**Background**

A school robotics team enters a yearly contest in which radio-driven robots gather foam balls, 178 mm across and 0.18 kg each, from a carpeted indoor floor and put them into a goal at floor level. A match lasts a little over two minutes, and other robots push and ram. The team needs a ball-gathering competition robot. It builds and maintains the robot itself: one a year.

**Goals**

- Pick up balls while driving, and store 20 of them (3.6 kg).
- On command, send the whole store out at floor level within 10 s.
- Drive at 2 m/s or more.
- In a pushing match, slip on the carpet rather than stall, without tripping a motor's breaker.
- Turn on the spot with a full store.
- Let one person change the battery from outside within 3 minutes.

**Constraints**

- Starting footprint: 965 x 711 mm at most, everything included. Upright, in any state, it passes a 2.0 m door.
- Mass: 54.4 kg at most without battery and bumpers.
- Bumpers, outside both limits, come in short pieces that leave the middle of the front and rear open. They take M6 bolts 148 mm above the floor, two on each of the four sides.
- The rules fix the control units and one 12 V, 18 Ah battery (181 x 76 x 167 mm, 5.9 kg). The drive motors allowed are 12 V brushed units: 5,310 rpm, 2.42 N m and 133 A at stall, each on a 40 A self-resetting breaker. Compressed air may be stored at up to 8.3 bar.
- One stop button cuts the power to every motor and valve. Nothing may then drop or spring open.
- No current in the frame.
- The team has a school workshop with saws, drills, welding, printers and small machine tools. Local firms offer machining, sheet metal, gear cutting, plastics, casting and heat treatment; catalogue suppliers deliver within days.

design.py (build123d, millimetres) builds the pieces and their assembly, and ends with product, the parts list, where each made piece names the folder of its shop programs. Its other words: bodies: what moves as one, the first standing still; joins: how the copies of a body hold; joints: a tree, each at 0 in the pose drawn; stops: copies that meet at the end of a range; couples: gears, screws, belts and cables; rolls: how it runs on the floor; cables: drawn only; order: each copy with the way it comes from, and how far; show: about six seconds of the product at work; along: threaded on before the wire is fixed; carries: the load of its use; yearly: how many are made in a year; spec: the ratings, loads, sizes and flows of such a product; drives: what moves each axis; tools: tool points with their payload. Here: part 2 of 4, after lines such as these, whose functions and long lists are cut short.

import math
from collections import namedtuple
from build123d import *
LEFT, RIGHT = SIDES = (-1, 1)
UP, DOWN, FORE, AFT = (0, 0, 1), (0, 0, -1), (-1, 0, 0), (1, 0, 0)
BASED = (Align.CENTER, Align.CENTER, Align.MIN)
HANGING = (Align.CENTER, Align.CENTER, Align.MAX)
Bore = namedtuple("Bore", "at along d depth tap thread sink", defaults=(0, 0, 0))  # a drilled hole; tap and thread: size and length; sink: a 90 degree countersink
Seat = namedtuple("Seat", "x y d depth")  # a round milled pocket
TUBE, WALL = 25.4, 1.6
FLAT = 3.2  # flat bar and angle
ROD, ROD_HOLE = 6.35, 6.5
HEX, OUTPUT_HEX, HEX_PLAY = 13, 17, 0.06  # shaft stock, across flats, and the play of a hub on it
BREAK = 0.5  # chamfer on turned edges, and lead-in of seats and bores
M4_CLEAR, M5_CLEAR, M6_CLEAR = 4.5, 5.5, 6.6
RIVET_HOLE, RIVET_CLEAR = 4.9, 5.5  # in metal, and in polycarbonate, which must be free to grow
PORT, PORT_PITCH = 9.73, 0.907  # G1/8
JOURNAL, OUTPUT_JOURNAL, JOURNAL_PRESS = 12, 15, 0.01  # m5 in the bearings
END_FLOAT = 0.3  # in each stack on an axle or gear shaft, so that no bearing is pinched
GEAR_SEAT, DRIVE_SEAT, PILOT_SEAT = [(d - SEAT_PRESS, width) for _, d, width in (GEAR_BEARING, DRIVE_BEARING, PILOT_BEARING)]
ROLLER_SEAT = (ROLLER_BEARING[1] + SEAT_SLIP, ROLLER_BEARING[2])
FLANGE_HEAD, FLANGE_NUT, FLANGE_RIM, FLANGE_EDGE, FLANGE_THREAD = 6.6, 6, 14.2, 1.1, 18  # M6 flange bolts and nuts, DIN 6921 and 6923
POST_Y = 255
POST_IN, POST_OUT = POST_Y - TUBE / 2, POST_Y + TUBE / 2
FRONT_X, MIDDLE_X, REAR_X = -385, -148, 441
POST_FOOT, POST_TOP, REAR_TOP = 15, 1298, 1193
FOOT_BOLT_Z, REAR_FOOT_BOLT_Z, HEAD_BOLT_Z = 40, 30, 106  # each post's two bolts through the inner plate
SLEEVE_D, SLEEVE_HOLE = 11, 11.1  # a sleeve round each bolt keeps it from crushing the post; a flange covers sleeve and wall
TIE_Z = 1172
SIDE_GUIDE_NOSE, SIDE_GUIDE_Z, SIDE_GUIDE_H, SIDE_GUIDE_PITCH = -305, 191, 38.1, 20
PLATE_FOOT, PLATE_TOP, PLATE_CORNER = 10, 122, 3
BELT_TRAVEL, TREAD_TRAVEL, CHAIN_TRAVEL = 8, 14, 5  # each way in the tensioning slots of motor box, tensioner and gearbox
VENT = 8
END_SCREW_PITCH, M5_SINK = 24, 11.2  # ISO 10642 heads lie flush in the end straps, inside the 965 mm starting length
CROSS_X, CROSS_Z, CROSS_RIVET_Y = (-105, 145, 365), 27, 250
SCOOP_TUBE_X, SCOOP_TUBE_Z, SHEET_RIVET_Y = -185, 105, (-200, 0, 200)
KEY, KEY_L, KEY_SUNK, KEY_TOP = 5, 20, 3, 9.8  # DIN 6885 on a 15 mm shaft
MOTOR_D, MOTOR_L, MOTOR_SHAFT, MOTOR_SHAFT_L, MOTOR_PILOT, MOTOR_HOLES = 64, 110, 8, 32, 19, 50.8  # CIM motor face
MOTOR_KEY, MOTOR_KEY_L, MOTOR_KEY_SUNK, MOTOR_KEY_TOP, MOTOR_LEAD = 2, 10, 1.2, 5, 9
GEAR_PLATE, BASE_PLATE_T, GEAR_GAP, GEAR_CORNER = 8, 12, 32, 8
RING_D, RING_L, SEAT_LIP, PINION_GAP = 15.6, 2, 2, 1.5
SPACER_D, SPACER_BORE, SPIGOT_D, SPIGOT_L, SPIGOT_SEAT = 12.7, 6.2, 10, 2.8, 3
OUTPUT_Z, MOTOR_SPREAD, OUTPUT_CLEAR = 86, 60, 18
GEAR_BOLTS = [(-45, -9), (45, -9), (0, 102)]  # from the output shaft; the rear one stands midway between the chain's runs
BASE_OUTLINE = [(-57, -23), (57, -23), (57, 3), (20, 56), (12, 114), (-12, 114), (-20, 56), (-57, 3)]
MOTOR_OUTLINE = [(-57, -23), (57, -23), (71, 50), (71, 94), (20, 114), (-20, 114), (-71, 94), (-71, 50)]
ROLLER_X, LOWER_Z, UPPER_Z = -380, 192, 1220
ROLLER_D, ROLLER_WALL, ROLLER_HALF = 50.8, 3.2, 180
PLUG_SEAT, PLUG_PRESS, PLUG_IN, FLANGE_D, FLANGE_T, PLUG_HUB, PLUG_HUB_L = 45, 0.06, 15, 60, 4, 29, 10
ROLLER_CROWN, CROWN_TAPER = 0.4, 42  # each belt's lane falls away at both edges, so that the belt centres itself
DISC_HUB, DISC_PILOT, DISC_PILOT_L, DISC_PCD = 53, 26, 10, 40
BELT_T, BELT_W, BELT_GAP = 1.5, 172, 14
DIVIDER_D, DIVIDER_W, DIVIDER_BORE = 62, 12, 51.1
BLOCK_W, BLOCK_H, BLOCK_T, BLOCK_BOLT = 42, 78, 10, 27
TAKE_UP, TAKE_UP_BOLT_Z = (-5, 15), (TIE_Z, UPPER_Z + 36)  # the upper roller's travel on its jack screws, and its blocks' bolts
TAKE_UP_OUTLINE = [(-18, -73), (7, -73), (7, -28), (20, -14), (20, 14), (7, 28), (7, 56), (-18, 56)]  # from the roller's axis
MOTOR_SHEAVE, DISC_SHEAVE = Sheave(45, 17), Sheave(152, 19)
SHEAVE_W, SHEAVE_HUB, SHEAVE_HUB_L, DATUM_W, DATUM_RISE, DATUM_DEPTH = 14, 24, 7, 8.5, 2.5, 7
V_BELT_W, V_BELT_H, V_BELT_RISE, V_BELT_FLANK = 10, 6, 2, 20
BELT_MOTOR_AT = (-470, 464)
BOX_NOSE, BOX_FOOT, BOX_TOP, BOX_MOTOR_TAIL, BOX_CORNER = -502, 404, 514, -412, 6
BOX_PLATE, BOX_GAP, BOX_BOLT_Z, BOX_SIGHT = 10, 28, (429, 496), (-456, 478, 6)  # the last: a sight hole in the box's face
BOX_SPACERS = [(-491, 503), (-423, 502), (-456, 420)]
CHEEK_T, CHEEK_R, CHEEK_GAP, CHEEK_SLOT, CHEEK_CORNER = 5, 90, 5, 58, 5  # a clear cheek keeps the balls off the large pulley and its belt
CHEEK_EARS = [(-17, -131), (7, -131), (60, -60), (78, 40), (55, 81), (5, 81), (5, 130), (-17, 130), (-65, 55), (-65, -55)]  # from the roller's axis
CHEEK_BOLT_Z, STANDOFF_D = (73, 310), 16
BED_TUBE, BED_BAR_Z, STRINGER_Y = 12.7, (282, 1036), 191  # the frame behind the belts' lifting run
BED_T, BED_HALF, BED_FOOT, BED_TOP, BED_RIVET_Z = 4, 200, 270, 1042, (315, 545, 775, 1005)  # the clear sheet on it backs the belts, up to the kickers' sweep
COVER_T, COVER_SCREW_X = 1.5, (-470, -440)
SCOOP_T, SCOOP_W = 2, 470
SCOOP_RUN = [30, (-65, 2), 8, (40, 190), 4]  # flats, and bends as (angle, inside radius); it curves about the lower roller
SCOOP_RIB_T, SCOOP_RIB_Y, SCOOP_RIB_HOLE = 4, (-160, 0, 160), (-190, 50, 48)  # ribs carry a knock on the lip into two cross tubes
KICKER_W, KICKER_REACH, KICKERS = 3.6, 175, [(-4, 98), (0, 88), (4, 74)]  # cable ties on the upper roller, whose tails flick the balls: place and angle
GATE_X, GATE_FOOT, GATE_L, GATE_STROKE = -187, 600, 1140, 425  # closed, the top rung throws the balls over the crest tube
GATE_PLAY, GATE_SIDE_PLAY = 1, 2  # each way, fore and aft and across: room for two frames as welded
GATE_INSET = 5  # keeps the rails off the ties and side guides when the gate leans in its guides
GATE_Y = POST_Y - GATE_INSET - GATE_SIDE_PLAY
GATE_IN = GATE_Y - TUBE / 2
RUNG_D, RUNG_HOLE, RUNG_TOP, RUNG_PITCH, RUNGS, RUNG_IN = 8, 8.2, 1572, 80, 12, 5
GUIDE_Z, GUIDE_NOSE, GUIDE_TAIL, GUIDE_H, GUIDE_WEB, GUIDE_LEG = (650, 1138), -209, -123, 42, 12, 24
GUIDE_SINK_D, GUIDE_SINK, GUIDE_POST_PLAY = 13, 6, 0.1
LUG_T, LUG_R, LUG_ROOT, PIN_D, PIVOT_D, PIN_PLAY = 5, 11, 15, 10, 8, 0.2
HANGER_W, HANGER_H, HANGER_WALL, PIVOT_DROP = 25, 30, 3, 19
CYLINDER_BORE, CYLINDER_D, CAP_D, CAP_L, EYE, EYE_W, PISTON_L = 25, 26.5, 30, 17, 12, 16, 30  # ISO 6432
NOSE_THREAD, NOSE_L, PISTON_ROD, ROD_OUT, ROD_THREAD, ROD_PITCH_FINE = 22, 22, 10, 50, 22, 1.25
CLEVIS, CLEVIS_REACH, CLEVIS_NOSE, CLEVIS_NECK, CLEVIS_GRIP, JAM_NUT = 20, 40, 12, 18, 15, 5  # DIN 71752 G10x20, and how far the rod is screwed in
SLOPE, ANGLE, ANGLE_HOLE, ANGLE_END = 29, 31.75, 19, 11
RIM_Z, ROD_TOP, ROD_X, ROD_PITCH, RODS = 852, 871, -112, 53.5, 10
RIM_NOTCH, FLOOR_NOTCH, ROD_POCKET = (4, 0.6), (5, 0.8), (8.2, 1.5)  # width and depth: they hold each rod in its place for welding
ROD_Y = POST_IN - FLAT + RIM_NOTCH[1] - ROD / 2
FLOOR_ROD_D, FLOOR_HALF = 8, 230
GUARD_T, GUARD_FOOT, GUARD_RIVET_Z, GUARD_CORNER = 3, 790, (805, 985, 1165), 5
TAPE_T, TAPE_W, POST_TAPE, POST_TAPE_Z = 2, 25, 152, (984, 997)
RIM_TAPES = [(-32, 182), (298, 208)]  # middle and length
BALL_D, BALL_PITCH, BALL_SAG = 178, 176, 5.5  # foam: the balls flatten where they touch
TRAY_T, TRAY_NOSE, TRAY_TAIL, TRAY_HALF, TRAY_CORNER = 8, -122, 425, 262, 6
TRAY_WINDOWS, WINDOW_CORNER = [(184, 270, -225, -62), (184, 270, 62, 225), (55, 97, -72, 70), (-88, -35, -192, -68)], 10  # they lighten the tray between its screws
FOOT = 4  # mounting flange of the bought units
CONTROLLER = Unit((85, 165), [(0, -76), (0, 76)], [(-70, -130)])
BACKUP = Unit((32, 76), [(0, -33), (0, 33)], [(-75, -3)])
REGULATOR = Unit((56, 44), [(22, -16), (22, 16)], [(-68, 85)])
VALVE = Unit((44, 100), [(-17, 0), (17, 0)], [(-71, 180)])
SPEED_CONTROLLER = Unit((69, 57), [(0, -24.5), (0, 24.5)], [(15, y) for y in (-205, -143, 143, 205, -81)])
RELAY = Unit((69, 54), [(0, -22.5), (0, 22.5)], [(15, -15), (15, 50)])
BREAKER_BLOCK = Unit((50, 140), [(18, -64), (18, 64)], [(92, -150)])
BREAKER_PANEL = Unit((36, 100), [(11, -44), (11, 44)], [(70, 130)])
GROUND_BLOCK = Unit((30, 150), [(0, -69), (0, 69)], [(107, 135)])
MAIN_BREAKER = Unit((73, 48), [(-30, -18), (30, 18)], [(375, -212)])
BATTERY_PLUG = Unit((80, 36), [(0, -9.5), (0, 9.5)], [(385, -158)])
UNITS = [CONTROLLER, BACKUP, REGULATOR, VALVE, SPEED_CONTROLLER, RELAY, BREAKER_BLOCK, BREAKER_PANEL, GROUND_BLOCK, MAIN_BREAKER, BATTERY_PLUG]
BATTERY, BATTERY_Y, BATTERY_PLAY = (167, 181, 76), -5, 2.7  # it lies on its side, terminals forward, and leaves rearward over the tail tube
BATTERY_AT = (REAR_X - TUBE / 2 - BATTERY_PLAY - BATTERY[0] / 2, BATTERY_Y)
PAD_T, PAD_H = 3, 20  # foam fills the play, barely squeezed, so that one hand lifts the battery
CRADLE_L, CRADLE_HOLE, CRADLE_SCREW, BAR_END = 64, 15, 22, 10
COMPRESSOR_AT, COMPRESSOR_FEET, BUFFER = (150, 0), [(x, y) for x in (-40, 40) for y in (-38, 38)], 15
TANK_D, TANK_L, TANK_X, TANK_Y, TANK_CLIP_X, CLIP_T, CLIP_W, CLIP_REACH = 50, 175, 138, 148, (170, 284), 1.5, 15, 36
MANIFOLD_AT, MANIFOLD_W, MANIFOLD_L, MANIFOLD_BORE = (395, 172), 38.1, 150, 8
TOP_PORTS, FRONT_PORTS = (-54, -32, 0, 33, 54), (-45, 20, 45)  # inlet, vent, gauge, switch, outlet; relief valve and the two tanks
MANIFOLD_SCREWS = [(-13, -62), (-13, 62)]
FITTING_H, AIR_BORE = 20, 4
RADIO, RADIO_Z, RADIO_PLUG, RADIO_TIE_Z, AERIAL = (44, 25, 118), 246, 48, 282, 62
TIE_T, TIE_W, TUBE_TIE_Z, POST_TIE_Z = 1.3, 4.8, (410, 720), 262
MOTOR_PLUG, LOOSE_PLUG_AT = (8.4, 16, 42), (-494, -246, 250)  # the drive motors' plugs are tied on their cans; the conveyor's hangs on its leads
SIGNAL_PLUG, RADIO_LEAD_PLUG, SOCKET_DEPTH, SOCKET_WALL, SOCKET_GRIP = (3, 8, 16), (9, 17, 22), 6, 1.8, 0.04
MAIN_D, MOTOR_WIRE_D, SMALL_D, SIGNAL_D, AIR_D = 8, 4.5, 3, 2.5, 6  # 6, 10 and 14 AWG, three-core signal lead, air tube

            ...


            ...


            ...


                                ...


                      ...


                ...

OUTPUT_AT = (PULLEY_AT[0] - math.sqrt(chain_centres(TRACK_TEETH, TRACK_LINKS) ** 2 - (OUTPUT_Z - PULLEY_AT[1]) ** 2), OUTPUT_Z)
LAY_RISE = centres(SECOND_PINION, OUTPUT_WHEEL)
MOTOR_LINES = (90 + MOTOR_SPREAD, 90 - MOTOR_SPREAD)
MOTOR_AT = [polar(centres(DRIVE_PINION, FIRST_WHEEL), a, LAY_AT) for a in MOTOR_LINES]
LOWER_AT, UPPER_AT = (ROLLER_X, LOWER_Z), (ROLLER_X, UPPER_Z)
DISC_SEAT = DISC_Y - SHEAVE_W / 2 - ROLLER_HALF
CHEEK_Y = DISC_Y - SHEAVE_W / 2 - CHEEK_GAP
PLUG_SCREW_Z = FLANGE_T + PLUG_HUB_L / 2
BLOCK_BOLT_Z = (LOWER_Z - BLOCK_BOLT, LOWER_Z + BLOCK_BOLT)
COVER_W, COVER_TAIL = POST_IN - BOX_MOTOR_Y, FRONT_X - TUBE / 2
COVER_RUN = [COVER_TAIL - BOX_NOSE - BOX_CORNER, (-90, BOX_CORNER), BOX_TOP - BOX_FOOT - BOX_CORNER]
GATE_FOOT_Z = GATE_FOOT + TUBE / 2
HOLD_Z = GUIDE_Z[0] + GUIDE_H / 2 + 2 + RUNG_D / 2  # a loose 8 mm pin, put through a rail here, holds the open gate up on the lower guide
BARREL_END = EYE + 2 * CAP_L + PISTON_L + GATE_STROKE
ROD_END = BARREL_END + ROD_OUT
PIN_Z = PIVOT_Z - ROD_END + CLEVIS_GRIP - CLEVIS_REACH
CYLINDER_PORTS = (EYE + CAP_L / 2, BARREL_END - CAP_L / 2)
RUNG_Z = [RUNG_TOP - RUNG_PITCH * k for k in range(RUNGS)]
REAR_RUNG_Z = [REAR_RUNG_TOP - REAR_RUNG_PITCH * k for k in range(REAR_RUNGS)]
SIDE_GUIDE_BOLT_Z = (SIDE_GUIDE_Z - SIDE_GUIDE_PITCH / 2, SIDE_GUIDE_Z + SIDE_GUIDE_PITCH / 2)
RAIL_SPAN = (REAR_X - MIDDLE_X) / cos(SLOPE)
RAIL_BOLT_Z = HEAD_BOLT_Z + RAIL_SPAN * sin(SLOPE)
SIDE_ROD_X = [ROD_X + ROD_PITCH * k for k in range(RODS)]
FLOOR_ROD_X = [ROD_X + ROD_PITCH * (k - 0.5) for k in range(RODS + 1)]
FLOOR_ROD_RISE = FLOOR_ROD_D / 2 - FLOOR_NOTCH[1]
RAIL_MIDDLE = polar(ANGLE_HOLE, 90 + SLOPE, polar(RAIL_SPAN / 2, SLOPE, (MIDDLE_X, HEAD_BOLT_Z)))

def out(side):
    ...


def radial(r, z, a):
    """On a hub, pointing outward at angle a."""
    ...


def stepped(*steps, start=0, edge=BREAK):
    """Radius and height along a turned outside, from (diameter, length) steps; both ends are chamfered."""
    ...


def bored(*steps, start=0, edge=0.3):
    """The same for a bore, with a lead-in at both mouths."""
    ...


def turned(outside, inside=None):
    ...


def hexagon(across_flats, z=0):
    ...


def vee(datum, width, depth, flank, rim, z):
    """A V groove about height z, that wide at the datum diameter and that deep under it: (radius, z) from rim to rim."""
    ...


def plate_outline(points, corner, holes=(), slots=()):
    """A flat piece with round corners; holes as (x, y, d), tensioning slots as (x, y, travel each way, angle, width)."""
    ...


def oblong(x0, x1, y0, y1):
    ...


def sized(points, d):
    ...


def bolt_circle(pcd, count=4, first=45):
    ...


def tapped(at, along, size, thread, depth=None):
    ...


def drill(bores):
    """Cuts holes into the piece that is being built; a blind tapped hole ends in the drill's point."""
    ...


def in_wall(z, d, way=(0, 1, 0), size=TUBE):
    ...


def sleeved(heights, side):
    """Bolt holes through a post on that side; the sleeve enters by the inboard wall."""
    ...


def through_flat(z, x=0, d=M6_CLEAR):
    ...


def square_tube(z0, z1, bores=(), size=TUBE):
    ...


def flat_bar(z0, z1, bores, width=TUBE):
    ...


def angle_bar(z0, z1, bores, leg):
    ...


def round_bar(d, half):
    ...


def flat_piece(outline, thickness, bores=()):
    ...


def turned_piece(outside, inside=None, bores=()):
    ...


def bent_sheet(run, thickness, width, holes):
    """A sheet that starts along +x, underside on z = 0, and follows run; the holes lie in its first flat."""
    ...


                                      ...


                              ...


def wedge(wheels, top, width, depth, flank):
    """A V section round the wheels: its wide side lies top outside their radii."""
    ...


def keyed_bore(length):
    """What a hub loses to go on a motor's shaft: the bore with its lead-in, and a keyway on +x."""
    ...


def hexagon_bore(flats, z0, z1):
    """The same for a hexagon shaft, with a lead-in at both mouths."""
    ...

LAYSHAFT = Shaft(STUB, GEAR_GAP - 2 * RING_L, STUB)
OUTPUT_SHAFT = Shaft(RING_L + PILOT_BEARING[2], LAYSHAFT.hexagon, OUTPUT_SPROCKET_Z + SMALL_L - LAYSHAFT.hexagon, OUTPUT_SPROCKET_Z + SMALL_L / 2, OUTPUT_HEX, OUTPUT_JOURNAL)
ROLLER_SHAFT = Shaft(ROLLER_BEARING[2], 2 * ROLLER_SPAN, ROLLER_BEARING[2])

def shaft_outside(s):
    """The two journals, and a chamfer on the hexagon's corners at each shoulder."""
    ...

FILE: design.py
def shaft(s):
    with BuildPart() as bar:
        revolve(turned(shaft_outside(s)), Axis.Z)
        extrude(hexagon(s.flats, -s.before), s.before + s.hexagon + s.after, mode=Mode.INTERSECT)
        if s.key:
            with BuildSketch(Plane.YZ.offset(s.journal / 2 - KEY_SUNK)):
                with Locations((0, s.key)):
                    SlotOverall(KEY_L, KEY, rotation=90)
            extrude(amount=KEY, mode=Mode.SUBTRACT)
    return bar.part


def make_layshaft(): return shaft(LAYSHAFT)
def make_output_shaft(): return shaft(OUTPUT_SHAFT)
def make_roller_shaft(): return shaft(ROLLER_SHAFT)


SHAFT_RING = ring_shape(JOURNAL + 0.1, RING_D, RING_L - END_FLOAT / 2)


def spacer_shape(gap):
    outside = stepped((SPIGOT_D - 0.04, SPIGOT_L), (SPACER_D, gap), (SPIGOT_D - 0.04, SPIGOT_L), start=-SPIGOT_L, edge=0.3)
    return outside, [(SPACER_BORE / 2, -SPIGOT_L), (SPACER_BORE / 2, gap + SPIGOT_L)]


def make_shaft_ring(): return turned_piece(*SHAFT_RING)
def make_gearbox_spacer(): return turned_piece(*spacer_shape(GEAR_GAP))
def make_conveyor_spacer(): return turned_piece(*spacer_shape(BOX_GAP))


Milled = namedtuple("Milled", "outline corner thickness seats holes taps slots", defaults=((), ()))  # seats and taps enter from the top


def bearing_seat(at, seat, thickness): return [Seat(*at, *seat), Seat(*at, round(seat[0]) - 2 * SEAT_LIP, thickness)]
def spigot_seats(spacers): return [Seat(x, y, SPIGOT_D, SPIGOT_SEAT) for x, y in spacers]
def gear_seats(output, thickness): return bearing_seat((0, 0), output, thickness) + bearing_seat((0, LAY_RISE), GEAR_SEAT, thickness) + spigot_seats(GEAR_BOLTS)
def motor_screws(at, line): return [polar(MOTOR_HOLES / 2, line + s * 90, at) for s in SIDES]
def flipped(points): return [(x, -y) for x, y in points]


def take_up_block(side):
    """The upper roller's block slides on two bolts; a jack screw in its top end bears on the upper one. The left one is the right one's mirror image."""
    slots = [(FRONT_X - ROLLER_X, side * (z - UPPER_Z - sum(TAKE_UP) / 2), (TAKE_UP[1] - TAKE_UP[0]) / 2, 90, M6_CLEAR) for z in TAKE_UP_BOLT_Z]
    return Milled([(x, side * y) for x, y in TAKE_UP_OUTLINE], PLATE_CORNER, BLOCK_T, ROLLER_SEATS, [], [], slots)


def take_up_tap(side): return tapped((FRONT_X - ROLLER_X, side * TAKE_UP_OUTLINE[-1][1], BLOCK_T / 2), (0, -side, 0), 5, 16, 16)


GEARBOX_MOTORS = [(x - OUTPUT_AT[0], z - OUTPUT_Z) for x, z in MOTOR_AT]
BASE_PLATE = Milled(BASE_OUTLINE, GEAR_CORNER, BASE_PLATE_T, gear_seats(DRIVE_SEAT, BASE_PLATE_T), sized(GEAR_BOLTS, M6_CLEAR))
MOTOR_PLATE = Milled(MOTOR_OUTLINE, GEAR_CORNER, GEAR_PLATE, gear_seats(PILOT_SEAT, GEAR_PLATE) + [Seat(x, y, MOTOR_PILOT + 0.05, GEAR_PLATE) for x, y in GEARBOX_MOTORS],
                     sized(GEAR_BOLTS, M6_CLEAR) + sized([p for at, a in zip(GEARBOX_MOTORS, MOTOR_LINES) for p in motor_screws(at, a)], M5_CLEAR))
BOX_MOTOR_PLATE = Milled(oblong(BOX_NOSE, BOX_MOTOR_TAIL, BOX_FOOT, BOX_TOP), BOX_CORNER, GEAR_PLATE, [Seat(*BELT_MOTOR_AT, MOTOR_PILOT + 0.05, GEAR_PLATE), *spigot_seats(BOX_SPACERS)],
                         sized(BOX_SPACERS, M6_CLEAR) + sized(motor_screws(BELT_MOTOR_AT, 0), M5_CLEAR))
BOX_OUTER_PLATE = Milled(flipped(oblong(BOX_NOSE, FRONT_X + TUBE / 2, BOX_FOOT, BOX_TOP)), BOX_CORNER, BOX_PLATE, spigot_seats(flipped(BOX_SPACERS)),
                         sized(flipped([BOX_SIGHT[:2]]), BOX_SIGHT[2]), sized(flipped(BOX_SPACERS), 6), [(FRONT_X, -z, BELT_TRAVEL, 90, M6_CLEAR) for z in BOX_BOLT_Z])
COVER_TAPS = [tapped((x, -BOX_TOP, BOX_PLATE / 2), (0, 1, 0), 4, 10) for x in COVER_SCREW_X]
ROLLER_SEATS = bearing_seat((0, 0), ROLLER_SEAT, BLOCK_T)
BEARING_BLOCK = Milled(oblong(-BLOCK_W / 2, BLOCK_W / 2, -BLOCK_H / 2, BLOCK_H / 2), PLATE_CORNER, BLOCK_T, ROLLER_SEATS, [], [(FRONT_X - ROLLER_X, s * BLOCK_BOLT, 6) for s in SIDES])


def milled_plate(m, bores=()):
    with BuildPart() as plate:
        extrude(plate_outline(m.outline, m.corner, [*m.holes, *m.taps], m.slots), m.thickness, dir=UP)
        for seat in m.seats:
            with Locations((seat.x, seat.y, m.thickness)):
                Cylinder(seat.d / 2, seat.depth, align=HANGING, mode=Mode.SUBTRACT)
                if seat.depth < m.thickness:  # lead-in
                    Cone(seat.d / 2 - BREAK, seat.d / 2 + BREAK, 2 * BREAK, align=HANGING, mode=Mode.SUBTRACT)
        drill(bores)
    return plate.part


def make_gearbox_base_plate(): return milled_plate(BASE_PLATE)
def make_gearbox_motor_plate(): return milled_plate(MOTOR_PLATE)
def make_conveyor_motor_plate(): return milled_plate(BOX_MOTOR_PLATE)
def make_conveyor_outer_plate(): return milled_plate(BOX_OUTER_PLATE, COVER_TAPS)
def make_bearing_block(): return milled_plate(BEARING_BLOCK)
def make_left_take_up_block(): return milled_plate(take_up_block(LEFT), [take_up_tap(LEFT)])
def make_right_take_up_block(): return milled_plate(take_up_block(RIGHT), [take_up_tap(RIGHT)])


def make_motor():
    with BuildPart() as motor:
        revolve(turned(stepped((MOTOR_D, 12), (MOTOR_D - 1, MOTOR_L - 22), (MOTOR_D, 10), start=-MOTOR_L, edge=1.5)), Axis.Z)
        Cylinder(MOTOR_PILOT / 2, 1.5, align=BASED)
        Cylinder(MOTOR_SHAFT / 2 + 0.03, 2 * MOTOR_L - 20, mode=Mode.SUBTRACT)
        with Locations(*[(0, s * MOTOR_HOLES / 2) for s in SIDES]):
            Cylinder(2.5, 11, align=HANGING, mode=Mode.SUBTRACT)
        with Locations(*[(s * MOTOR_LEAD, 0, -MOTOR_L) for s in SIDES]):
            Cylinder(3.5, 3, align=HANGING)  # lead outlets
    return motor.part


MOTOR_KEY_Z = GEAR_PLATE + PINION_GAP + 7


def make_motor_shaft():
    with BuildPart() as rotor:
        revolve(turned(stepped((MOTOR_SHAFT - 0.02, MOTOR_L - 10.1 + MOTOR_SHAFT_L), start=10.1 - MOTOR_L)), Axis.Z)
        with BuildSketch(Plane.YZ.offset(MOTOR_SHAFT / 2 - MOTOR_KEY_SUNK)):
            with Locations((0, MOTOR_KEY_Z)):
                SlotOverall(MOTOR_KEY_L, MOTOR_KEY, rotation=90)
        extrude(amount=MOTOR_KEY, mode=Mode.SUBTRACT)
    return rotor.part


# ---------------------------------------------------------------- conveyor
LANE_EDGE = ROLLER_D / 2 - ROLLER_CROWN
ROLLER_LANE = [(ROLLER_D / 2, DIVIDER_W / 2), (LANE_EDGE, BELT_GAP / 2), (ROLLER_D / 2, BELT_GAP / 2 + CROWN_TAPER), (ROLLER_D / 2, ROLLER_HALF - CROWN_TAPER), (LANE_EDGE, ROLLER_HALF)]
ROLLER_INSIDE = bored((PLUG_SEAT, PLUG_IN + 2), (ROLLER_D - 2 * ROLLER_WALL, 2 * (ROLLER_HALF - PLUG_IN - 2)), (PLUG_SEAT, PLUG_IN + 2), start=-ROLLER_HALF)
PLUG = stepped((PLUG_SEAT + PLUG_PRESS, PLUG_IN), (FLANGE_D, FLANGE_T), (PLUG_HUB, PLUG_HUB_L), start=-PLUG_IN)
DRIVE_PLUG = stepped((PLUG_SEAT + PLUG_PRESS, PLUG_IN), (FLANGE_D, FLANGE_T), (DISC_HUB, DISC_SEAT - FLANGE_T), (DISC_PILOT, DISC_PILOT_L), start=-PLUG_IN)
PLUG_BORES = [tapped((0, PLUG_HUB / 2, PLUG_SCREW_Z), (0, -1, 0), 5, PLUG_HUB / 2, PLUG_HUB / 2)]
DRIVE_PLUG_BORES = [tapped((0, DISC_HUB / 2, PLUG_SCREW_Z), (0, -1, 0), 5, DISC_HUB / 2, DISC_HUB / 2), *(tapped((x, y, DISC_SEAT), DOWN, 5, 13) for x, y in bolt_circle(DISC_PCD))]
DIVIDER = (stepped((DIVIDER_D, DIVIDER_W), start=-DIVIDER_W / 2), bored((DIVIDER_BORE, DIVIDER_W), start=-DIVIDER_W / 2))
DIVIDER_BORES = [tapped((0, DIVIDER_D / 2, 0), (0, -1, 0), 4, 8, 8)]
SCOOP = (SCOOP_RUN, SCOOP_T, SCOOP_W, [(TUBE / 2, y, RIVET_HOLE) for y in SHEET_RIVET_Y])
COVER = (COVER_RUN, COVER_T, COVER_W, [(COVER_TAIL - x, (COVER_W - BOX_PLATE) / 2, M4_CLEAR) for x in COVER_SCREW_X])


def make_roller_tube(): return turned_piece([*flipped(ROLLER_LANE)[::-1], *ROLLER_LANE], ROLLER_INSIDE)
def make_belt_divider(): return turned_piece(*DIVIDER, DIVIDER_BORES)
def make_scoop(): return bent_sheet(*SCOOP)
def make_gearbox_cover(): return bent_sheet(*COVER)


def plug(outside, bores):
    with BuildPart() as end:
        revolve(turned(outside), Axis.Z)
        add(hexagon_bore(HEX, -PLUG_IN, outside[-1][1]), mode=Mode.SUBTRACT)
        drill(bores)
    return end.part


def make_roller_plug(): return plug(PLUG, PLUG_BORES)
def make_drive_plug(): return plug(DRIVE_PLUG, DRIVE_PLUG_BORES)


def sheave_rim(s): return s.datum + 2 * DATUM_RISE
def sheave_groove(s, z): return vee(s.datum, DATUM_W, DATUM_DEPTH, s.flank, sheave_rim(s), z)


MOTOR_PULLEY_L = SHEAVE_HUB_L + SHEAVE_W
MOTOR_PULLEY = [*stepped((SHEAVE_HUB, SHEAVE_HUB_L), (sheave_rim(MOTOR_SHEAVE), SHEAVE_W))[:-2], (sheave_rim(MOTOR_SHEAVE) / 2, MOTOR_PULLEY_L)]
MOTOR_PULLEY_GROOVE = sheave_groove(MOTOR_SHEAVE, MOTOR_PULLEY_L - SHEAVE_W / 2)
MOTOR_PULLEY_SCREW = tapped((-SHEAVE_HUB / 2, 0, SHEAVE_HUB_L / 2), AFT, 4, SHEAVE_HUB / 2, SHEAVE_HUB / 2)
DISC, DISC_GROOVE = (stepped((sheave_rim(DISC_SHEAVE), SHEAVE_W)), bored((DISC_PILOT + 0.1, SHEAVE_W), edge=BREAK)), sheave_groove(DISC_SHEAVE, SHEAVE_W / 2)
DISC_BORES = [Bore((x, y, SHEAVE_W), DOWN, M5_CLEAR, SHEAVE_W + 1) for x, y in bolt_circle(DISC_PCD)]
V_BELT_WHEELS = [(LOWER_AT, DISC_SHEAVE.datum / 2), (BELT_MOTOR_AT, MOTOR_SHEAVE.datum / 2)]
STANDOFF_L = POST_IN - CHEEK_Y
STANDOFF, STANDOFF_BORES = stepped((STANDOFF_D, STANDOFF_L), edge=0.3), [tapped((0, 0, 0), UP, 6, 12), tapped((0, 0, STANDOFF_L), DOWN, 6, 17)]
BED_BAR = (-POST_OUT, POST_OUT, [Bore((BED_TUBE / 2, 0, s * POST_Y), FORE, RIVET_HOLE, BED_TUBE + 1) for s in SIDES], BED_TUBE)
BED_STRINGER = (BED_BAR_Z[0] + BED_TUBE / 2, BED_BAR_Z[1] - BED_TUBE / 2, [in_wall(z, RIVET_HOLE, AFT, BED_TUBE) for z in BED_RIVET_Z], BED_TUBE)
BED_RIVET_AT = [(s * STRINGER_Y, z) for s in SIDES for z in BED_RIVET_Z]


def make_roller_pulley(): return turned_piece(grooved(DISC[0], DISC_GROOVE), DISC[1], DISC_BORES)
def make_v_belt(): return wedge(V_BELT_WHEELS, V_BELT_RISE, V_BELT_W, V_BELT_H, V_BELT_FLANK)
def make_cheek_standoff(): return turned_piece(STANDOFF, bores=STANDOFF_BORES)
def make_bed_bar(): return square_tube(*BED_BAR)
def make_bed_stringer(): return square_tube(*BED_STRINGER)
def make_slider_bed(): return flat_piece(plate_outline(oblong(-BED_HALF, BED_HALF, BED_FOOT, BED_TOP), GUARD_CORNER, sized(BED_RIVET_AT, RIVET_CLEAR)), BED_T)


def make_motor_pulley():
    with BuildPart() as pulley:
        revolve(turned([*MOTOR_PULLEY[:-1], *MOTOR_PULLEY_GROOVE, MOTOR_PULLEY[-1]]), Axis.Z)
        add(keyed_bore(MOTOR_PULLEY_L), mode=Mode.SUBTRACT)
        drill([MOTOR_PULLEY_SCREW])
    return pulley.part


def make_cheek():
    """About the roller's axis. The roller's hub enters by a slot that opens forward, over the balls' way in."""
    with BuildPart() as cheek:
        with BuildSketch() as outline:
            Circle(CHEEK_R)
            with Locations(CHEEK_EARS[5]):  # room for the lower bed bar
                Rectangle(CHEEK_R, CHEEK_R, align=(Align.MIN, Align.MIN), mode=Mode.SUBTRACT)
            Polygon(*CHEEK_EARS, align=None)
            with Locations((-CHEEK_R / 2, 0)):
                SlotCenterToCenter(CHEEK_R, CHEEK_SLOT, mode=Mode.SUBTRACT)
            fillet(outline.vertices().filter_by(lambda v: math.hypot(v.X, v.Y) > CHEEK_SLOT and abs(v.Y) > 1), CHEEK_CORNER)
            with Locations(*[(FRONT_X - ROLLER_X, z - LOWER_Z) for z in CHEEK_BOLT_Z]):
                Circle(M6_CLEAR / 2, mode=Mode.SUBTRACT)
        extrude(amount=CHEEK_T)
    return cheek.part


def make_scoop_rib():
    """It lies under the scoop's curve, in the corner of the scoop tube, and butts on the front cross tube."""
    top, (drop, knee), slope, (sweep_angle, r), _ = SCOOP_RUN
    nose, tail, foot = SCOOP_TUBE_X - TUBE / 2, CROSS_X[0] - TUBE / 2, CROSS_Z - TUBE / 2
    start = polar(slope, 180 - drop, polar(knee, 90 - drop, (SCOOP_TUBE_X + TUBE / 2 - top, SCOOP_TUBE_Z + TUBE / 2 - knee)))
    centre = polar(r + SCOOP_T, 90 - drop, start)
    curve = [polar(r + SCOOP_T, -90 - drop - sweep_angle * f, centre) for f in (0, 0.5, 1)]
    under, shelf = SCOOP_TUBE_Z - TUBE / 2, foot + TUBE - 1
    with BuildPart() as rib:
        with BuildSketch():
            with BuildLine():
                ThreePointArc(*curve)
                Polyline(curve[2], (curve[2][0], foot), (tail, foot), (tail, shelf), (TRAY_NOSE - 4, shelf), (nose + TUBE, under), (nose, under), (nose, start[1]), start)
            make_face()
            with Locations(SCOOP_RIB_HOLE[:2]):
                Circle(SCOOP_RIB_HOLE[2] / 2, mode=Mode.SUBTRACT)
        extrude(amount=SCOOP_RIB_T, dir=UP)
    return rib.part


def make_conveyor_belt():
    with BuildPart() as belt:
        with BuildSketch():
            with Locations((0, (UPPER_Z - LOWER_Z) / 2)):
                SlotCenterToCenter(UPPER_Z - LOWER_Z, ROLLER_D + 2 * BELT_T, rotation=90)
                SlotCenterToCenter(UPPER_Z - LOWER_Z, ROLLER_D, rotation=90, mode=Mode.SUBTRACT)
        extrude(amount=BELT_W)
    return belt.part


# ---------------------------------------------------------------- posts, hopper and gate: start, end and holes of each sawn piece
FRONT_BOLTS = {s: (FOOT_BOLT_Z, HEAD_BOLT_Z, *BLOCK_BOLT_Z, *TAKE_UP_BOLT_Z, *((*BOX_BOLT_Z, *CHEEK_BOLT_Z) if s == LEFT else ())) for s in SIDES}
MIDDLE_BOLTS = (FOOT_BOLT_Z, HEAD_BOLT_Z, *SIDE_GUIDE_BOLT_Z, *GUIDE_Z, RIM_Z, TIE_Z)
REAR_BOLTS = (REAR_FOOT_BOLT_Z, HEAD_BOLT_Z, RAIL_BOLT_Z, RIM_Z)
FRONT_POST = {s: (POST_FOOT, POST_TOP, [*sleeved(FRONT_BOLTS[s], s), *(in_wall(z, RIVET_HOLE, AFT) for z in BED_BAR_Z)]) for s in SIDES}
MIDDLE_POST = (POST_FOOT, POST_TOP, sleeved(MIDDLE_BOLTS, LEFT))
REAR_POST = {s: (POST_FOOT, REAR_TOP, [*sleeved(REAR_BOLTS, s), *(in_wall(z, ROD_HOLE, out(-s)) for z in REAR_RUNG_Z),
                                       *(in_wall(z, RIVET_HOLE, AFT) for z in GUARD_RIVET_Z)]) for s in SIDES}
CREST_TUBE = (-POST_IN, POST_IN, [in_wall(POST_IN / 2, RIVET_HOLE, (0, -1, 0))])  # a vent for welding
GATE_RAIL = (GATE_FOOT, GATE_FOOT + GATE_L, [*(in_wall(z, RUNG_HOLE) for z in RUNG_Z), in_wall(GATE_FOOT_Z, VENT), *(in_wall(HOLD_Z, RUNG_HOLE, out(s)) for s in SIDES)])
GATE_FOOT_BAR = (-GATE_IN, GATE_IN, [])
UPPER_TIE = (FRONT_X - TUBE / 2, MIDDLE_X + TUBE / 2, [through_flat(FRONT_X), through_flat(MIDDLE_X)])
RIM_BAR = (MIDDLE_X - TUBE / 2, REAR_X + TUBE / 2, [through_flat(MIDDLE_X), through_flat(REAR_X)])
SIDE_GUIDE = (SIDE_GUIDE_NOSE, MIDDLE_X + TUBE / 2, [through_flat(MIDDLE_X, s * SIDE_GUIDE_PITCH / 2) for s in SIDES], SIDE_GUIDE_H)
FLOOR_RAIL = (-RAIL_SPAN / 2 - ANGLE_END, RAIL_SPAN / 2 + ANGLE_END, [Bore((ANGLE_HOLE, 0, s * RAIL_SPAN / 2), (0, 1, 0), M6_CLEAR, FLAT + 1) for s in SIDES], ANGLE)
SLEEVE = ring_shape(M6_CLEAR, SLEEVE_D, TUBE - WALL)
HANGER_BORES = [Bore((HANGER_W / 2, PIVOT_DROP, 0), FORE, PIVOT_D + PIN_PLAY, HANGER_W + 1)]
LUG_BORES = [Bore((MIDDLE_X, 0, LUG_T), DOWN, PIN_D + PIN_PLAY, LUG_T + 1)]
GUIDE_SLOTS = [(GATE_X, TUBE + 2 * GATE_PLAY, GUIDE_LEG - GATE_INSET), (MIDDLE_X, TUBE + 2 * GUIDE_POST_PLAY, GUIDE_LEG)]  # place, width, depth


def make_left_front_post(): return square_tube(*FRONT_POST[LEFT])
def make_right_front_post(): return square_tube(*FRONT_POST[RIGHT])
def make_middle_post(): return square_tube(*MIDDLE_POST)
def make_left_rear_post(): return square_tube(*REAR_POST[LEFT])
def make_right_rear_post(): return square_tube(*REAR_POST[RIGHT])
def make_post_sleeve(): return turned_piece(*SLEEVE)
def make_crest_tube(): return square_tube(*CREST_TUBE)
def make_gate_rail(): return square_tube(*GATE_RAIL)
def make_gate_foot(): return square_tube(*GATE_FOOT_BAR)
def make_upper_tie(): return flat_bar(*UPPER_TIE)
def make_side_guide(): return flat_bar(*SIDE_GUIDE)
def make_gate_rung(): return round_bar(RUNG_D, GATE_Y + TUBE / 2 - WALL)  # it stops on the rails' far walls
def make_rear_rung(): return round_bar(ROD, POST_IN + RUNG_IN)
def make_floor_rod(): return round_bar(FLOOR_ROD_D, FLOOR_HALF)
def side_rod_foot(k): return floor_z(SIDE_ROD_X[k]) - ROD_POCKET[1] / cos(SLOPE)
def up_rail(side, x, rise): return -side * ((x - RAIL_MIDDLE[0]) / cos(SLOPE) + rise * tan(SLOPE))
def rail_notches(side): return [up_rail(side, x, FLOOR_ROD_RISE) for x in FLOOR_ROD_X]
def rail_pockets(side): return [up_rail(side, x, -ROD_POCKET[1] / 2) for x in SIDE_ROD_X]


def floor_rail(side):
    """Its top leg has a notch for each floor rod and a pocket for each side rod. The left one is the right one's mirror image."""
    with BuildPart() as rail:
        add(angle_bar(*FLOOR_RAIL))
        with BuildSketch(Plane.YZ):
            with Locations(*[(POST_IN - FLOOR_HALF + ANGLE / 2, z) for z in rail_notches(side)]):
                SlotCenterToCenter(ANGLE, FLOOR_NOTCH[0])
        extrude(amount=FLOOR_NOTCH[1], mode=Mode.SUBTRACT)
        drill([Bore((0, POST_IN - ROD_Y, z), AFT, *ROD_POCKET) for z in rail_pockets(side)])
    return rail.part


def make_left_floor_rail(): return floor_rail(LEFT)
def make_right_floor_rail(): return floor_rail(RIGHT)


def make_rim_bar():
    width, depth = RIM_NOTCH
    with BuildPart() as bar:
        add(flat_bar(*RIM_BAR))
        with Locations(*[(0, FLAT / 2, x) for x in SIDE_ROD_X]):
            Box(TUBE, 2 * depth, width, mode=Mode.SUBTRACT)
    return bar.part


def make_side_rod(k):
    """The foot is mitred to stand in its pocket of the floor rail."""
    with BuildPart() as rod:
        with BuildSketch(Plane.XY.offset(-ROD)):
            Circle(ROD / 2)
        extrude(amount=ROD_TOP - side_rod_foot(k) + ROD)
        split(bisect_by=Plane((0, 0, 0), z_dir=(-sin(SLOPE), 0, cos(SLOPE))))
    return rod.part


def make_hanger():
    with BuildPart() as hanger:
        Box(HANGER_W, HANGER_H, TUBE, align=(Align.CENTER, Align.MIN, Align.CENTER))
        with Locations((0, HANGER_WALL)):
            Box(HANGER_W - 2 * HANGER_WALL, HANGER_H, TUBE, align=(Align.CENTER, Align.MIN, Align.CENTER), mode=Mode.SUBTRACT)
        drill(HANGER_BORES)
    return hanger.part


def gate_lug_outline():
    root, foot = GATE_X + TUBE / 2, GATE_FOOT - PIN_Z
    with BuildSketch(mode=Mode.PRIVATE) as outline:
        with BuildLine():
            eye = ThreePointArc(*[polar(LUG_R, a, (MIDDLE_X, 0)) for a in (-135, -40, 55)])
            Polyline(eye @ 1, (root, foot + LUG_ROOT), (root, foot), eye @ 0)
        make_face()
    return outline.sketch


def make_gate_lug(): return flat_piece(gate_lug_outline(), LUG_T, LUG_BORES)


def make_guide_block():
    """An E that straddles the post and the gate's rail; its back lies on z = GUIDE_WEB."""
    with BuildPart() as block:
        with BuildSketch(Plane.XY.offset(-GUIDE_LEG)):
            Polygon(*oblong(GUIDE_NOSE, GUIDE_TAIL, -GUIDE_H / 2, GUIDE_H / 2), align=None)
        extrude(amount=GUIDE_LEG + GUIDE_WEB)
        for x, width, depth in GUIDE_SLOTS:
            with Locations((x, 0, -GUIDE_LEG)):
                Box(width, GUIDE_H, depth, align=BASED, mode=Mode.SUBTRACT)
        with Locations((MIDDLE_X, 0, GUIDE_WEB)):
            CounterBoreHole(M6_CLEAR / 2, GUIDE_SINK_D / 2, GUIDE_SINK)
    return block.part


def rear_guard_outline():
    return plate_outline(oblong(-POST_OUT, POST_OUT, GUARD_FOOT, REAR_TOP), GUARD_CORNER, [(s * POST_Y, z, RIVET_CLEAR) for s in SIDES for z in GUARD_RIVET_Z])


def tape_outline(length): return plate_outline(oblong(-length / 2, length / 2, -TAPE_W / 2, TAPE_W / 2), 1)
def make_rear_guard(): return flat_piece(rear_guard_outline(), GUARD_T)
def make_post_tape(): return flat_piece(tape_outline(POST_TAPE), TAPE_T)
def make_short_rim_tape(): return flat_piece(tape_outline(RIM_TAPES[0][1]), TAPE_T)
def make_long_rim_tape(): return flat_piece(tape_outline(RIM_TAPES[1][1]), TAPE_T)


# ---------------------------------------------------------------- air cylinder: pivot at the origin, along +z
def make_cylinder():
    with BuildPart() as barrel:
        revolve(turned(stepped((CAP_D, CAP_L), (CYLINDER_D, BARREL_END - EYE - 2 * CAP_L), (CAP_D, CAP_L), (NOSE_THREAD, NOSE_L), start=EYE)), Axis.Z)
        with BuildSketch(Plane.XZ):
            Circle(EYE)
            Rectangle(2 * EYE, EYE, align=(Align.CENTER, Align.MIN))
            Circle(PIVOT_D / 2 + 0.05, mode=Mode.SUBTRACT)
        extrude(amount=EYE_W / 2, both=True)
        with Locations((0, 0, EYE + CAP_L)):
            Cylinder(CYLINDER_BORE / 2, PISTON_L + GATE_STROKE, align=BASED, mode=Mode.SUBTRACT)
            Cylinder(PISTON_ROD / 2 + 0.05, BARREL_END, align=BASED, mode=Mode.SUBTRACT)
        with Locations(*[radial(CAP_D / 2, z, -90) for z in CYLINDER_PORTS]):
            Cylinder(PORT / 2, 7, align=HANGING, mode=Mode.SUBTRACT)
    return barrel.part


def make_piston_rod(): return turned_piece(stepped((CYLINDER_BORE - 0.1, PISTON_L), (PISTON_ROD, ROD_END - EYE - CAP_L - PISTON_L), start=EYE + CAP_L))

def make_clevis():
    with BuildPart() as fork:
        with Locations((0, 0, -CLEVIS_NOSE)):
            Box(CLEVIS, CLEVIS, CLEVIS_NOSE + CLEVIS_REACH - CLEVIS_GRIP, align=BASED)
            Box(CLEVIS, CLEVIS / 2, CLEVIS_NOSE + CLEVIS, align=BASED, mode=Mode.SUBTRACT)
        with Locations((0, 0, CLEVIS_REACH)):
            Cylinder(CLEVIS_NECK / 2, CLEVIS_GRIP, align=HANGING)
            Cylinder(PISTON_ROD / 2, CLEVIS_REACH - CLEVIS, align=HANGING, mode=Mode.SUBTRACT)
        Cylinder(PIN_D / 2 + 0.05, CLEVIS, rotation=(90, 0, 0), mode=Mode.SUBTRACT)
    return fork.part


def make_flow_control():
    """An elbow with a needle; the tube leaves along +x."""
    with BuildPart() as elbow:
        revolve(turned(stepped((PORT, 6), (13, 18), (5, 4), (9, 4), start=-6)), Axis.Z)
        with Locations(radial(0, 11, 0)):
            Cylinder(5.5, FITTING_H, align=BASED)
    return elbow.part


# ---------------------------------------------------------------- tray and what stands on it
def shifted(at, points): return [(at[0] + x, at[1] + y) for x, y in points]


UNIT_SCREW_AT = [p for unit in UNITS for at in unit.places for p in shifted(at, unit.holes)]
CRADLE_X, BATTERY_BOLT = BATTERY[0] / 2 + BATTERY_PLAY, BATTERY[1] / 2 + BATTERY_PLAY + 3
CRADLE_SCREW_AT = shifted(BATTERY_AT, [(-CRADLE_X - CRADLE_HOLE, s * CRADLE_SCREW) for s in SIDES])
CLIP_SCREW_AT = [(x, s * (TANK_Y - CLIP_REACH)) for s in SIDES for x in TANK_CLIP_X]
BUFFER_AT = shifted(COMPRESSOR_AT, COMPRESSOR_FEET)
MANIFOLD_SCREW_AT = shifted(MANIFOLD_AT, MANIFOLD_SCREWS)
BATTERY_BOLT_AT = shifted(BATTERY_AT, [(0, s * BATTERY_BOLT) for s in SIDES])
TRAY_RIVET_AT = [(x, s * CROSS_RIVET_Y) for x in CROSS_X for s in SIDES]
TRAY_TAPS = [tapped((x, y, TRAY_T), DOWN, size, TRAY_T + 2, TRAY_T + 2)
             for size, places in ((4, UNIT_SCREW_AT + CRADLE_SCREW_AT + CLIP_SCREW_AT + BUFFER_AT + MANIFOLD_SCREW_AT), (6, BATTERY_BOLT_AT)) for x, y in places]
CRADLE = (-CRADLE_L / 2, CRADLE_L / 2, [Bore((CRADLE_HOLE, 0, s * CRADLE_SCREW), (0, 1, 0), M4_CLEAR, FLAT + 1) for s in SIDES], TUBE)
BATTERY_BAR = (-BATTERY_BOLT - BAR_END, BATTERY_BOLT + BAR_END, [through_flat(s * BATTERY_BOLT) for s in SIDES])
MANIFOLD_BORES = [*(Bore((0, s * MANIFOLD_L / 2, 0), out(-s), MANIFOLD_BORE, MANIFOLD_L / 2 + 1) for s in SIDES), *(tapped((0, s * MANIFOLD_L / 2, 0), out(-s), PORT, 8) for s in SIDES),
                  *(tapped((0, y, TUBE / 2), DOWN, PORT, 8, TUBE / 2) for y in TOP_PORTS), *(tapped((-MANIFOLD_W / 2, y, 0), AFT, PORT, 9, MANIFOLD_W / 2) for y in FRONT_PORTS),
                  *(Bore((x, y, TUBE / 2), DOWN, M4_CLEAR, TUBE + 1) for x, y in MANIFOLD_SCREWS)]
TANK_Z = TANK_D / 2 + CLIP_T


def tray_outline():
    sheet = plate_outline(oblong(TRAY_NOSE, TRAY_TAIL, -TRAY_HALF, TRAY_HALF), TRAY_CORNER, sized(TRAY_RIVET_AT, RIVET_CLEAR))
    with BuildSketch(mode=Mode.PRIVATE) as outline:
        add(sheet)
        for x0, x1, y0, y1 in TRAY_WINDOWS:
            with Locations((x0, y0)):
                RectangleRounded(x1 - x0, y1 - y0, WINDOW_CORNER, align=Align.MIN, mode=Mode.SUBTRACT)
    return outline.sketch


def make_tray(): return flat_piece(tray_outline(), TRAY_T, TRAY_TAPS)
def make_battery_angle(): return angle_bar(*CRADLE)
def make_battery_pad(): return flat_piece(plate_outline(oblong(-CRADLE_L / 2, CRADLE_L / 2, FLAT + 1, FLAT + 1 + PAD_H), 0), PAD_T)
def make_bolt_cushion(): return ring(6, 6 + 2 * PAD_T, BATTERY[2])
def make_battery_bar(): return flat_bar(*BATTERY_BAR)


def make_manifold():
    with BuildPart() as block:
        Box(MANIFOLD_W, MANIFOLD_L, TUBE)
        drill(MANIFOLD_BORES)
    return block.part


def keyed_plug(size):
    """A plug that goes in one way only, by a rib on +x."""
    length, width, height = size
    with BuildPart() as body:
        Box(*size, align=BASED)
        with Locations((length / 2, width / 4)):
            Box(2, 1.5, height, align=BASED)
    return body.part


def make_signal_plug(): return keyed_plug(SIGNAL_PLUG)
def make_radio_plug(): return keyed_plug(RADIO_LEAD_PLUG)


def make_motor_plug():
    """Both halves, mated."""
    thick, width, length = MOTOR_PLUG
    with BuildPart() as pair:
        Box(thick, width, length)
        with Locations(*[(0, s * width / 2, t * length / 3) for s in SIDES for t in SIDES]):
            Box(thick, 2, 3, mode=Mode.SUBTRACT)  # finger grips
    return pair.part


def cased_unit(unit, boxes=(), posts=(), sockets=()):
    """A bought unit on its mounting flange: boxes as (x, y, length, width, top), round posts and terminals as (x, y, top, d), sockets as (x, y, top, plug)."""
    length, width = unit.size
    with BuildPart() as case:
        extrude(plate_outline(oblong(-length / 2, length / 2, -width / 2, width / 2), 3, sized(unit.holes, M4_CLEAR)), FOOT, dir=UP)
        for x, y, length, width, top in boxes:
            with Locations((x, y)):
                Box(length, width, top, align=BASED)
        for x, y, top, d in posts:
            with Locations((x, y)):
                Cylinder(d / 2, top, align=BASED)
        for x, y, top, size in sockets:
            with Locations((x, y)):
                Box(size[0] + 2 * SOCKET_WALL, size[1] + 2 * SOCKET_WALL, top, align=BASED)
            with Locations((x, y, top - SOCKET_DEPTH)):
                add(keyed_plug((size[0] - SOCKET_GRIP, size[1] - SOCKET_GRIP, size[2])), mode=Mode.SUBTRACT)
    return case.part


def posts_of(terminals, d): return [(*p, d) for p in terminals]


SIGNAL_OUTS = [(34, -56 + 14 * k, 35) for k in range(7)]
CONTROLLER_INS = [(10, 60, 34), (-5, 60, 34), (-32, 60, 34), (-20, 60, 34)]  # two each for supply and backup
RADIO_IN, SWITCH_IN = (10, -57, 37), (-34, 40, 37)
POWER_INS, POWER_OUTS, SIGNAL_IN = [(29, s * 12, 16) for s in SIDES], [(-29, s * 12, 16) for s in SIDES], (-29, 0, 14)
BLOCK_STUDS, BLOCK_OUTS = [(0, s * 58, 24) for s in SIDES], [(-18, -40 + 20 * k, 18) for k in range(5)]
PANEL_STUD, PANEL_OUTS = (0, -38, 22), [(-12, -15 + 20 * k, 16) for k in range(3)]
GROUND_STUD, GROUND_OUTS = (0, -54, 26), [(0, -36 + 11.5 * k, 22) for k in range(9)]
BREAKER_STUDS = [(s * 27, -s * 6, 30) for s in SIDES]
PLUG_INS, PLUG_OUTS = [(-33, s * 8, 18) for s in SIDES], [(33, s * 8, 18) for s in SIDES]
BATTERY_POSTS = [(-BATTERY[0] / 2 - 6, s * 68, BATTERY[2] - 8) for s in SIDES]
BACKUP_LEADS = [(s * 6, -18, 34) for s in SIDES]
REGULATOR_PORTS = [(0, s * 30, 44) for s in SIDES]
VALVE_PORTS, VALVE_LEADS = [(0, 15 * k, 44) for k in (-1, 0, 1)], [(s * 5, t * 37, 38) for s in SIDES for t in SIDES]  # the two coils' feeds, then their returns
COMPRESSOR_LEADS, COMPRESSOR_PORT = [(-62, s * 8, 72) for s in SIDES], (48, 0, 122)
TANK_PORT = (TANK_L + 10, 0, 18)


def make_robot_controller(): return cased_unit(CONTROLLER, [(0, 0, 85, 138, 28), (-8, -8, 40, 70, 30)], posts_of(CONTROLLER_INS, 8), [*posts_of([*SIGNAL_OUTS, SWITCH_IN], SIGNAL_PLUG), (*RADIO_IN, RADIO_LEAD_PLUG)])
def make_backup_battery(): return cased_unit(BACKUP, [(0, 0, 30, 54, 31)], posts_of(BACKUP_LEADS, 7))
def make_relay_module(): return cased_unit(RELAY, [(0, 0, 44, 36, 26)], posts_of(POWER_INS + POWER_OUTS, 7), [(*SIGNAL_IN, SIGNAL_PLUG)])
def make_breaker_block(): return cased_unit(BREAKER_BLOCK, [(0, 0, 50, 104, 14), *((6, y, 30, 9, 44) for _, y, _ in BLOCK_OUTS)], posts_of(BLOCK_STUDS, 11) + posts_of(BLOCK_OUTS, 8))
def make_breaker_panel(): return cased_unit(BREAKER_PANEL, [(0, 4, 36, 66, 12), *((5, y, 20, 6, 32) for _, y, _ in PANEL_OUTS)], posts_of([PANEL_STUD], 10) + posts_of(PANEL_OUTS, 6))
def make_ground_block(): return cased_unit(GROUND_BLOCK, [(0, 0, 18, 126, 16)], posts_of([GROUND_STUD], 12) + posts_of(GROUND_OUTS, 8))
def make_main_breaker(): return cased_unit(MAIN_BREAKER, [(0, 0, 38, 44, 36), (0, 12, 24, 6, 40)], posts_of(BREAKER_STUDS, 13) + [(0, -10, 44, 11)])
def make_battery_plug(): return cased_unit(BATTERY_PLUG, [*((s * 28, 0, 22, 34, 16) for s in SIDES), (0, 0, 36, 10, 16)], posts_of(PLUG_INS + PLUG_OUTS, 10))
def make_solenoid_valve(): return cased_unit(VALVE, [(0, 0, 22, 54, 30), *((0, s * 37, 24, 20, 35) for s in SIDES)], posts_of(VALVE_PORTS, 11) + posts_of(VALVE_LEADS, 4))


def make_speed_controller():
    with BuildPart() as case:
        add(cased_unit(SPEED_CONTROLLER, [(0, 0, 46, 40, 30), (0, 0, 40, 40, 42)], posts_of(POWER_INS + POWER_OUTS, 8), [(*SIGNAL_IN, SIGNAL_PLUG)]))
        with BuildSketch(Plane.XY.offset(42)):  # the fan's throat, hub and blades
            Circle(18.5)
            Circle(9, mode=Mode.SUBTRACT)
            with PolarLocations(14, 7):
                Rectangle(13, 3, rotation=25, mode=Mode.SUBTRACT)
        extrude(amount=-9, mode=Mode.SUBTRACT)
    return case.part


def make_regulator():
    with BuildPart() as regulator:
        add(cased_unit(REGULATOR, [(0, 0, 32, 36, 42)], [(0, 0, 58, 26), (0, 0, 78, 30)]))
        with Locations((0, 0, 26)):
            Cylinder(6, 72, rotation=(90, 0, 0))
        for x, y, top in REGULATOR_PORTS:
            with Locations((x, y, 26)):
                Cylinder(5.5, top - 26, align=BASED)
        with Locations(radial(16, 28, 180)):
            Cylinder(20, 22, align=BASED)  # its gauge
    return regulator.part


def make_battery():
    with BuildPart() as battery:
        Box(*BATTERY, align=BASED)
        fillet(battery.edges().filter_by(Axis.X), 4)
        with Locations(*BATTERY_POSTS):
            Box(12, 14, 12, align=HANGING)
    return battery.part


def make_compressor():
    with BuildPart() as pump:
        extrude(plate_outline(oblong(-50, 50, -46, 46), 5, sized(COMPRESSOR_FEET, M4_CLEAR)), FOOT, dir=UP)
        with Locations((-25, 0, 34)):
            Cylinder(31, 100, rotation=(0, 90, 0))  # motor
        with Locations((48, 0, 2)):
            Box(54, 62, 66, align=BASED)  # crankcase
            Cylinder(20, 104, align=BASED)
        with Locations(*[(48, 0, 74 + 8 * k) for k in range(5)]):
            Box(54, 54, 3, align=BASED)  # cooling fins
        for x, y, top in (*COMPRESSOR_LEADS, COMPRESSOR_PORT):
            with Locations((x, y, 40)):
                Cylinder(5, top - 40, align=BASED)
    return pump.part


def make_rubber_mount():
    with BuildPart() as mount:
        revolve(turned(stepped((4, TRAY_T + 2), (BUFFER, BUFFER), start=-TRAY_T - 2)), Axis.Z)
        with Locations((0, 0, BUFFER)):
            Cylinder(2, 8, align=HANGING, mode=Mode.SUBTRACT)
    return mount.part


def make_air_tank():
    x, _, top = TANK_PORT
    with BuildPart() as tank:
        with Locations(radial(0, 0, 0)):
            Cylinder(TANK_D / 2, TANK_L, align=BASED)
        chamfer(tank.edges().filter_by(GeomType.CIRCLE), 4)
        with Locations(radial(TANK_L, 0, 0)):
            Cylinder(7, x - TANK_L + 7, align=BASED)
        with Locations((x, 0)):
            Cylinder(5.5, top, align=BASED)  # elbow
    return tank.part


def make_tank_clip():
    with BuildPart() as clip:
        with BuildSketch(Plane.YZ):
            with Locations((0, TANK_Z)):
                Circle(TANK_Z)
            Rectangle(CLIP_REACH + 8, 2 * CLIP_T, align=(Align.MIN, Align.MIN))
            with Locations((0, TANK_Z)):
                Circle(TANK_D / 2, mode=Mode.SUBTRACT)
        extrude(amount=CLIP_W / 2, both=True)
        drill([Bore((0, CLIP_REACH, 0), UP, M4_CLEAR, 2 * CLIP_T)])
    return clip.part


def port_part(*steps):
    """Something that screws into a G1/8 port: thread, hexagon, and round steps above it."""
    with BuildPart() as part:
        revolve(turned(stepped((PORT, 6), (12, 6), *steps, start=-6)), Axis.Z)
        extrude(hexagon(13), 6)
    return part.part


def make_relief_valve(): return port_part((12.5, 22), (6, 6))
def make_pressure_switch(): return port_part((11, 3), (20, 26))
def make_pressure_gauge(): return port_part((11, 3), (40, 22))
def make_port_plug(): return port_part((8, 1))


def make_air_fitting():
    with BuildPart() as union:
        add(port_part((11, FITTING_H - 9), (12, 3)))
        Hole(AIR_BORE / 2)
    return union.part


def make_vent_valve():
    with BuildPart() as valve:
        add(port_part((14, 24)))
        with Locations(radial(0, 17, 90)):
            Cylinder(4, 13, align=BASED)
        with Locations((0, 15, 17)):
            Box(24, 4, 7)  # handle
    return valve.part


def make_radio():
    with BuildPart() as radio:
        Box(*RADIO, align=BASED)
        fillet(radio.edges().filter_by(Axis.Y), 4)
        Box(32, 16, RADIO_PLUG, align=HANGING)  # the lead's plug
        with Locations((-6, 0, RADIO[2])):
            Cylinder(3, AERIAL, align=BASED)
    return radio.part


def cable_tie(length, width):
    """Drawn closed round a bundle of that size, its head on +x."""
    with BuildPart() as tie:
        with BuildSketch():
            RectangleRounded(length + 2 * TIE_T, width + 2 * TIE_T, TIE_T)
            Rectangle(length, width, mode=Mode.SUBTRACT)
        extrude(amount=TIE_W / 2, both=True)
        with Locations((length / 2 + 2.8, 0)):
            Box(5.6, min(width, 8), 7.9)
    return tie.part


def make_ball():
    with BuildPart() as ball:
        Sphere(BALL_D / 2)
    return ball.part


def make_kicker_tie():
    r = DIVIDER_D / 2
    with BuildPart() as tie:
        with BuildSketch():
            Circle(r + TIE_T)
            Rectangle(KICKER_REACH, TIE_T, align=(Align.MIN, Align.CENTER))
            Rectangle(r + 5, 6, align=(Align.MIN, Align.CENTER))  # head
            Circle(r, mode=Mode.SUBTRACT)
        extrude(amount=KICKER_W / 2, both=True)
    return tie.part


def tie_round(bundle):
    """The same round a bundle of any outline."""
    with BuildPart() as tie:
        with BuildSketch():
            offset(bundle, TIE_T)
            add(bundle, mode=Mode.SUBTRACT)
        extrude(amount=TIE_W / 2, both=True, dir=UP)
        with Locations((bundle.bounding_box().max.X + 2.8, 0)):
            Box(5.6, 7.9, 7.9)
    return tie.part


def can_tie(thick, width):
    """Round a motor's can and what lies on its +x side."""
    r = MOTOR_D / 2 - 0.5
    corner = (r + thick, width / 2)
    leaves = bearing_of((0, 0), corner) + math.degrees(math.acos(r / math.hypot(*corner)))
    with BuildSketch(mode=Mode.PRIVATE) as bundle:
        with BuildLine():
            can = ThreePointArc(*[polar(r, a) for a in (leaves, 180, -leaves)])
            Polyline(can @ 1, *flipped([corner]), corner, can @ 0)
        make_face()
    return tie_round(bundle.sketch)


def make_plug_tie(): return can_tie(*MOTOR_PLUG[:2])
def make_motor_tie(): return can_tie(MOTOR_WIRE_D, 2 * MOTOR_WIRE_D)
def make_rail_tie(): return tie_round(plate_outline([(0, -FLAT / 2), (ANGLE + MOTOR_WIRE_D, -FLAT / 2), (ANGLE + MOTOR_WIRE_D, FLAT), (FLAT, ANGLE - FLAT / 2), (0, ANGLE - FLAT / 2)], 0))
def make_post_tie(): return cable_tie(TUBE, TUBE + MOTOR_WIRE_D)
def make_tube_tie(): return cable_tie(TUBE, TUBE + AIR_D)
def make_radio_tie(): return cable_tie(RADIO[0] + TUBE, TUBE)
def make_lead_tie(): return cable_tie(SIDE_GUIDE_H + 2 * MOTOR_WIRE_D, FLAT)


# ---------------------------------------------------------------- standard parts
SCREW_HEADS = {"ISO4762": {4: (7, 4, 3), 5: (8.5, 5, 4), 6: (10, 6, 5)}, "ISO7380": {4: (7.6, 2.2, 2.5), 5: (9.5, 2.75, 3), 6: (10.5, 3.3, 4)},
               "ISO10642": {5: (M5_SINK, 3.1, 3)}}  # diameter, height, key
FLANGE = [(FLANGE_RIM / 2, 0), (FLANGE_RIM / 2, FLANGE_EDGE), (4.9, 2 * FLANGE_EDGE), (0, 2 * FLANGE_EDGE)]
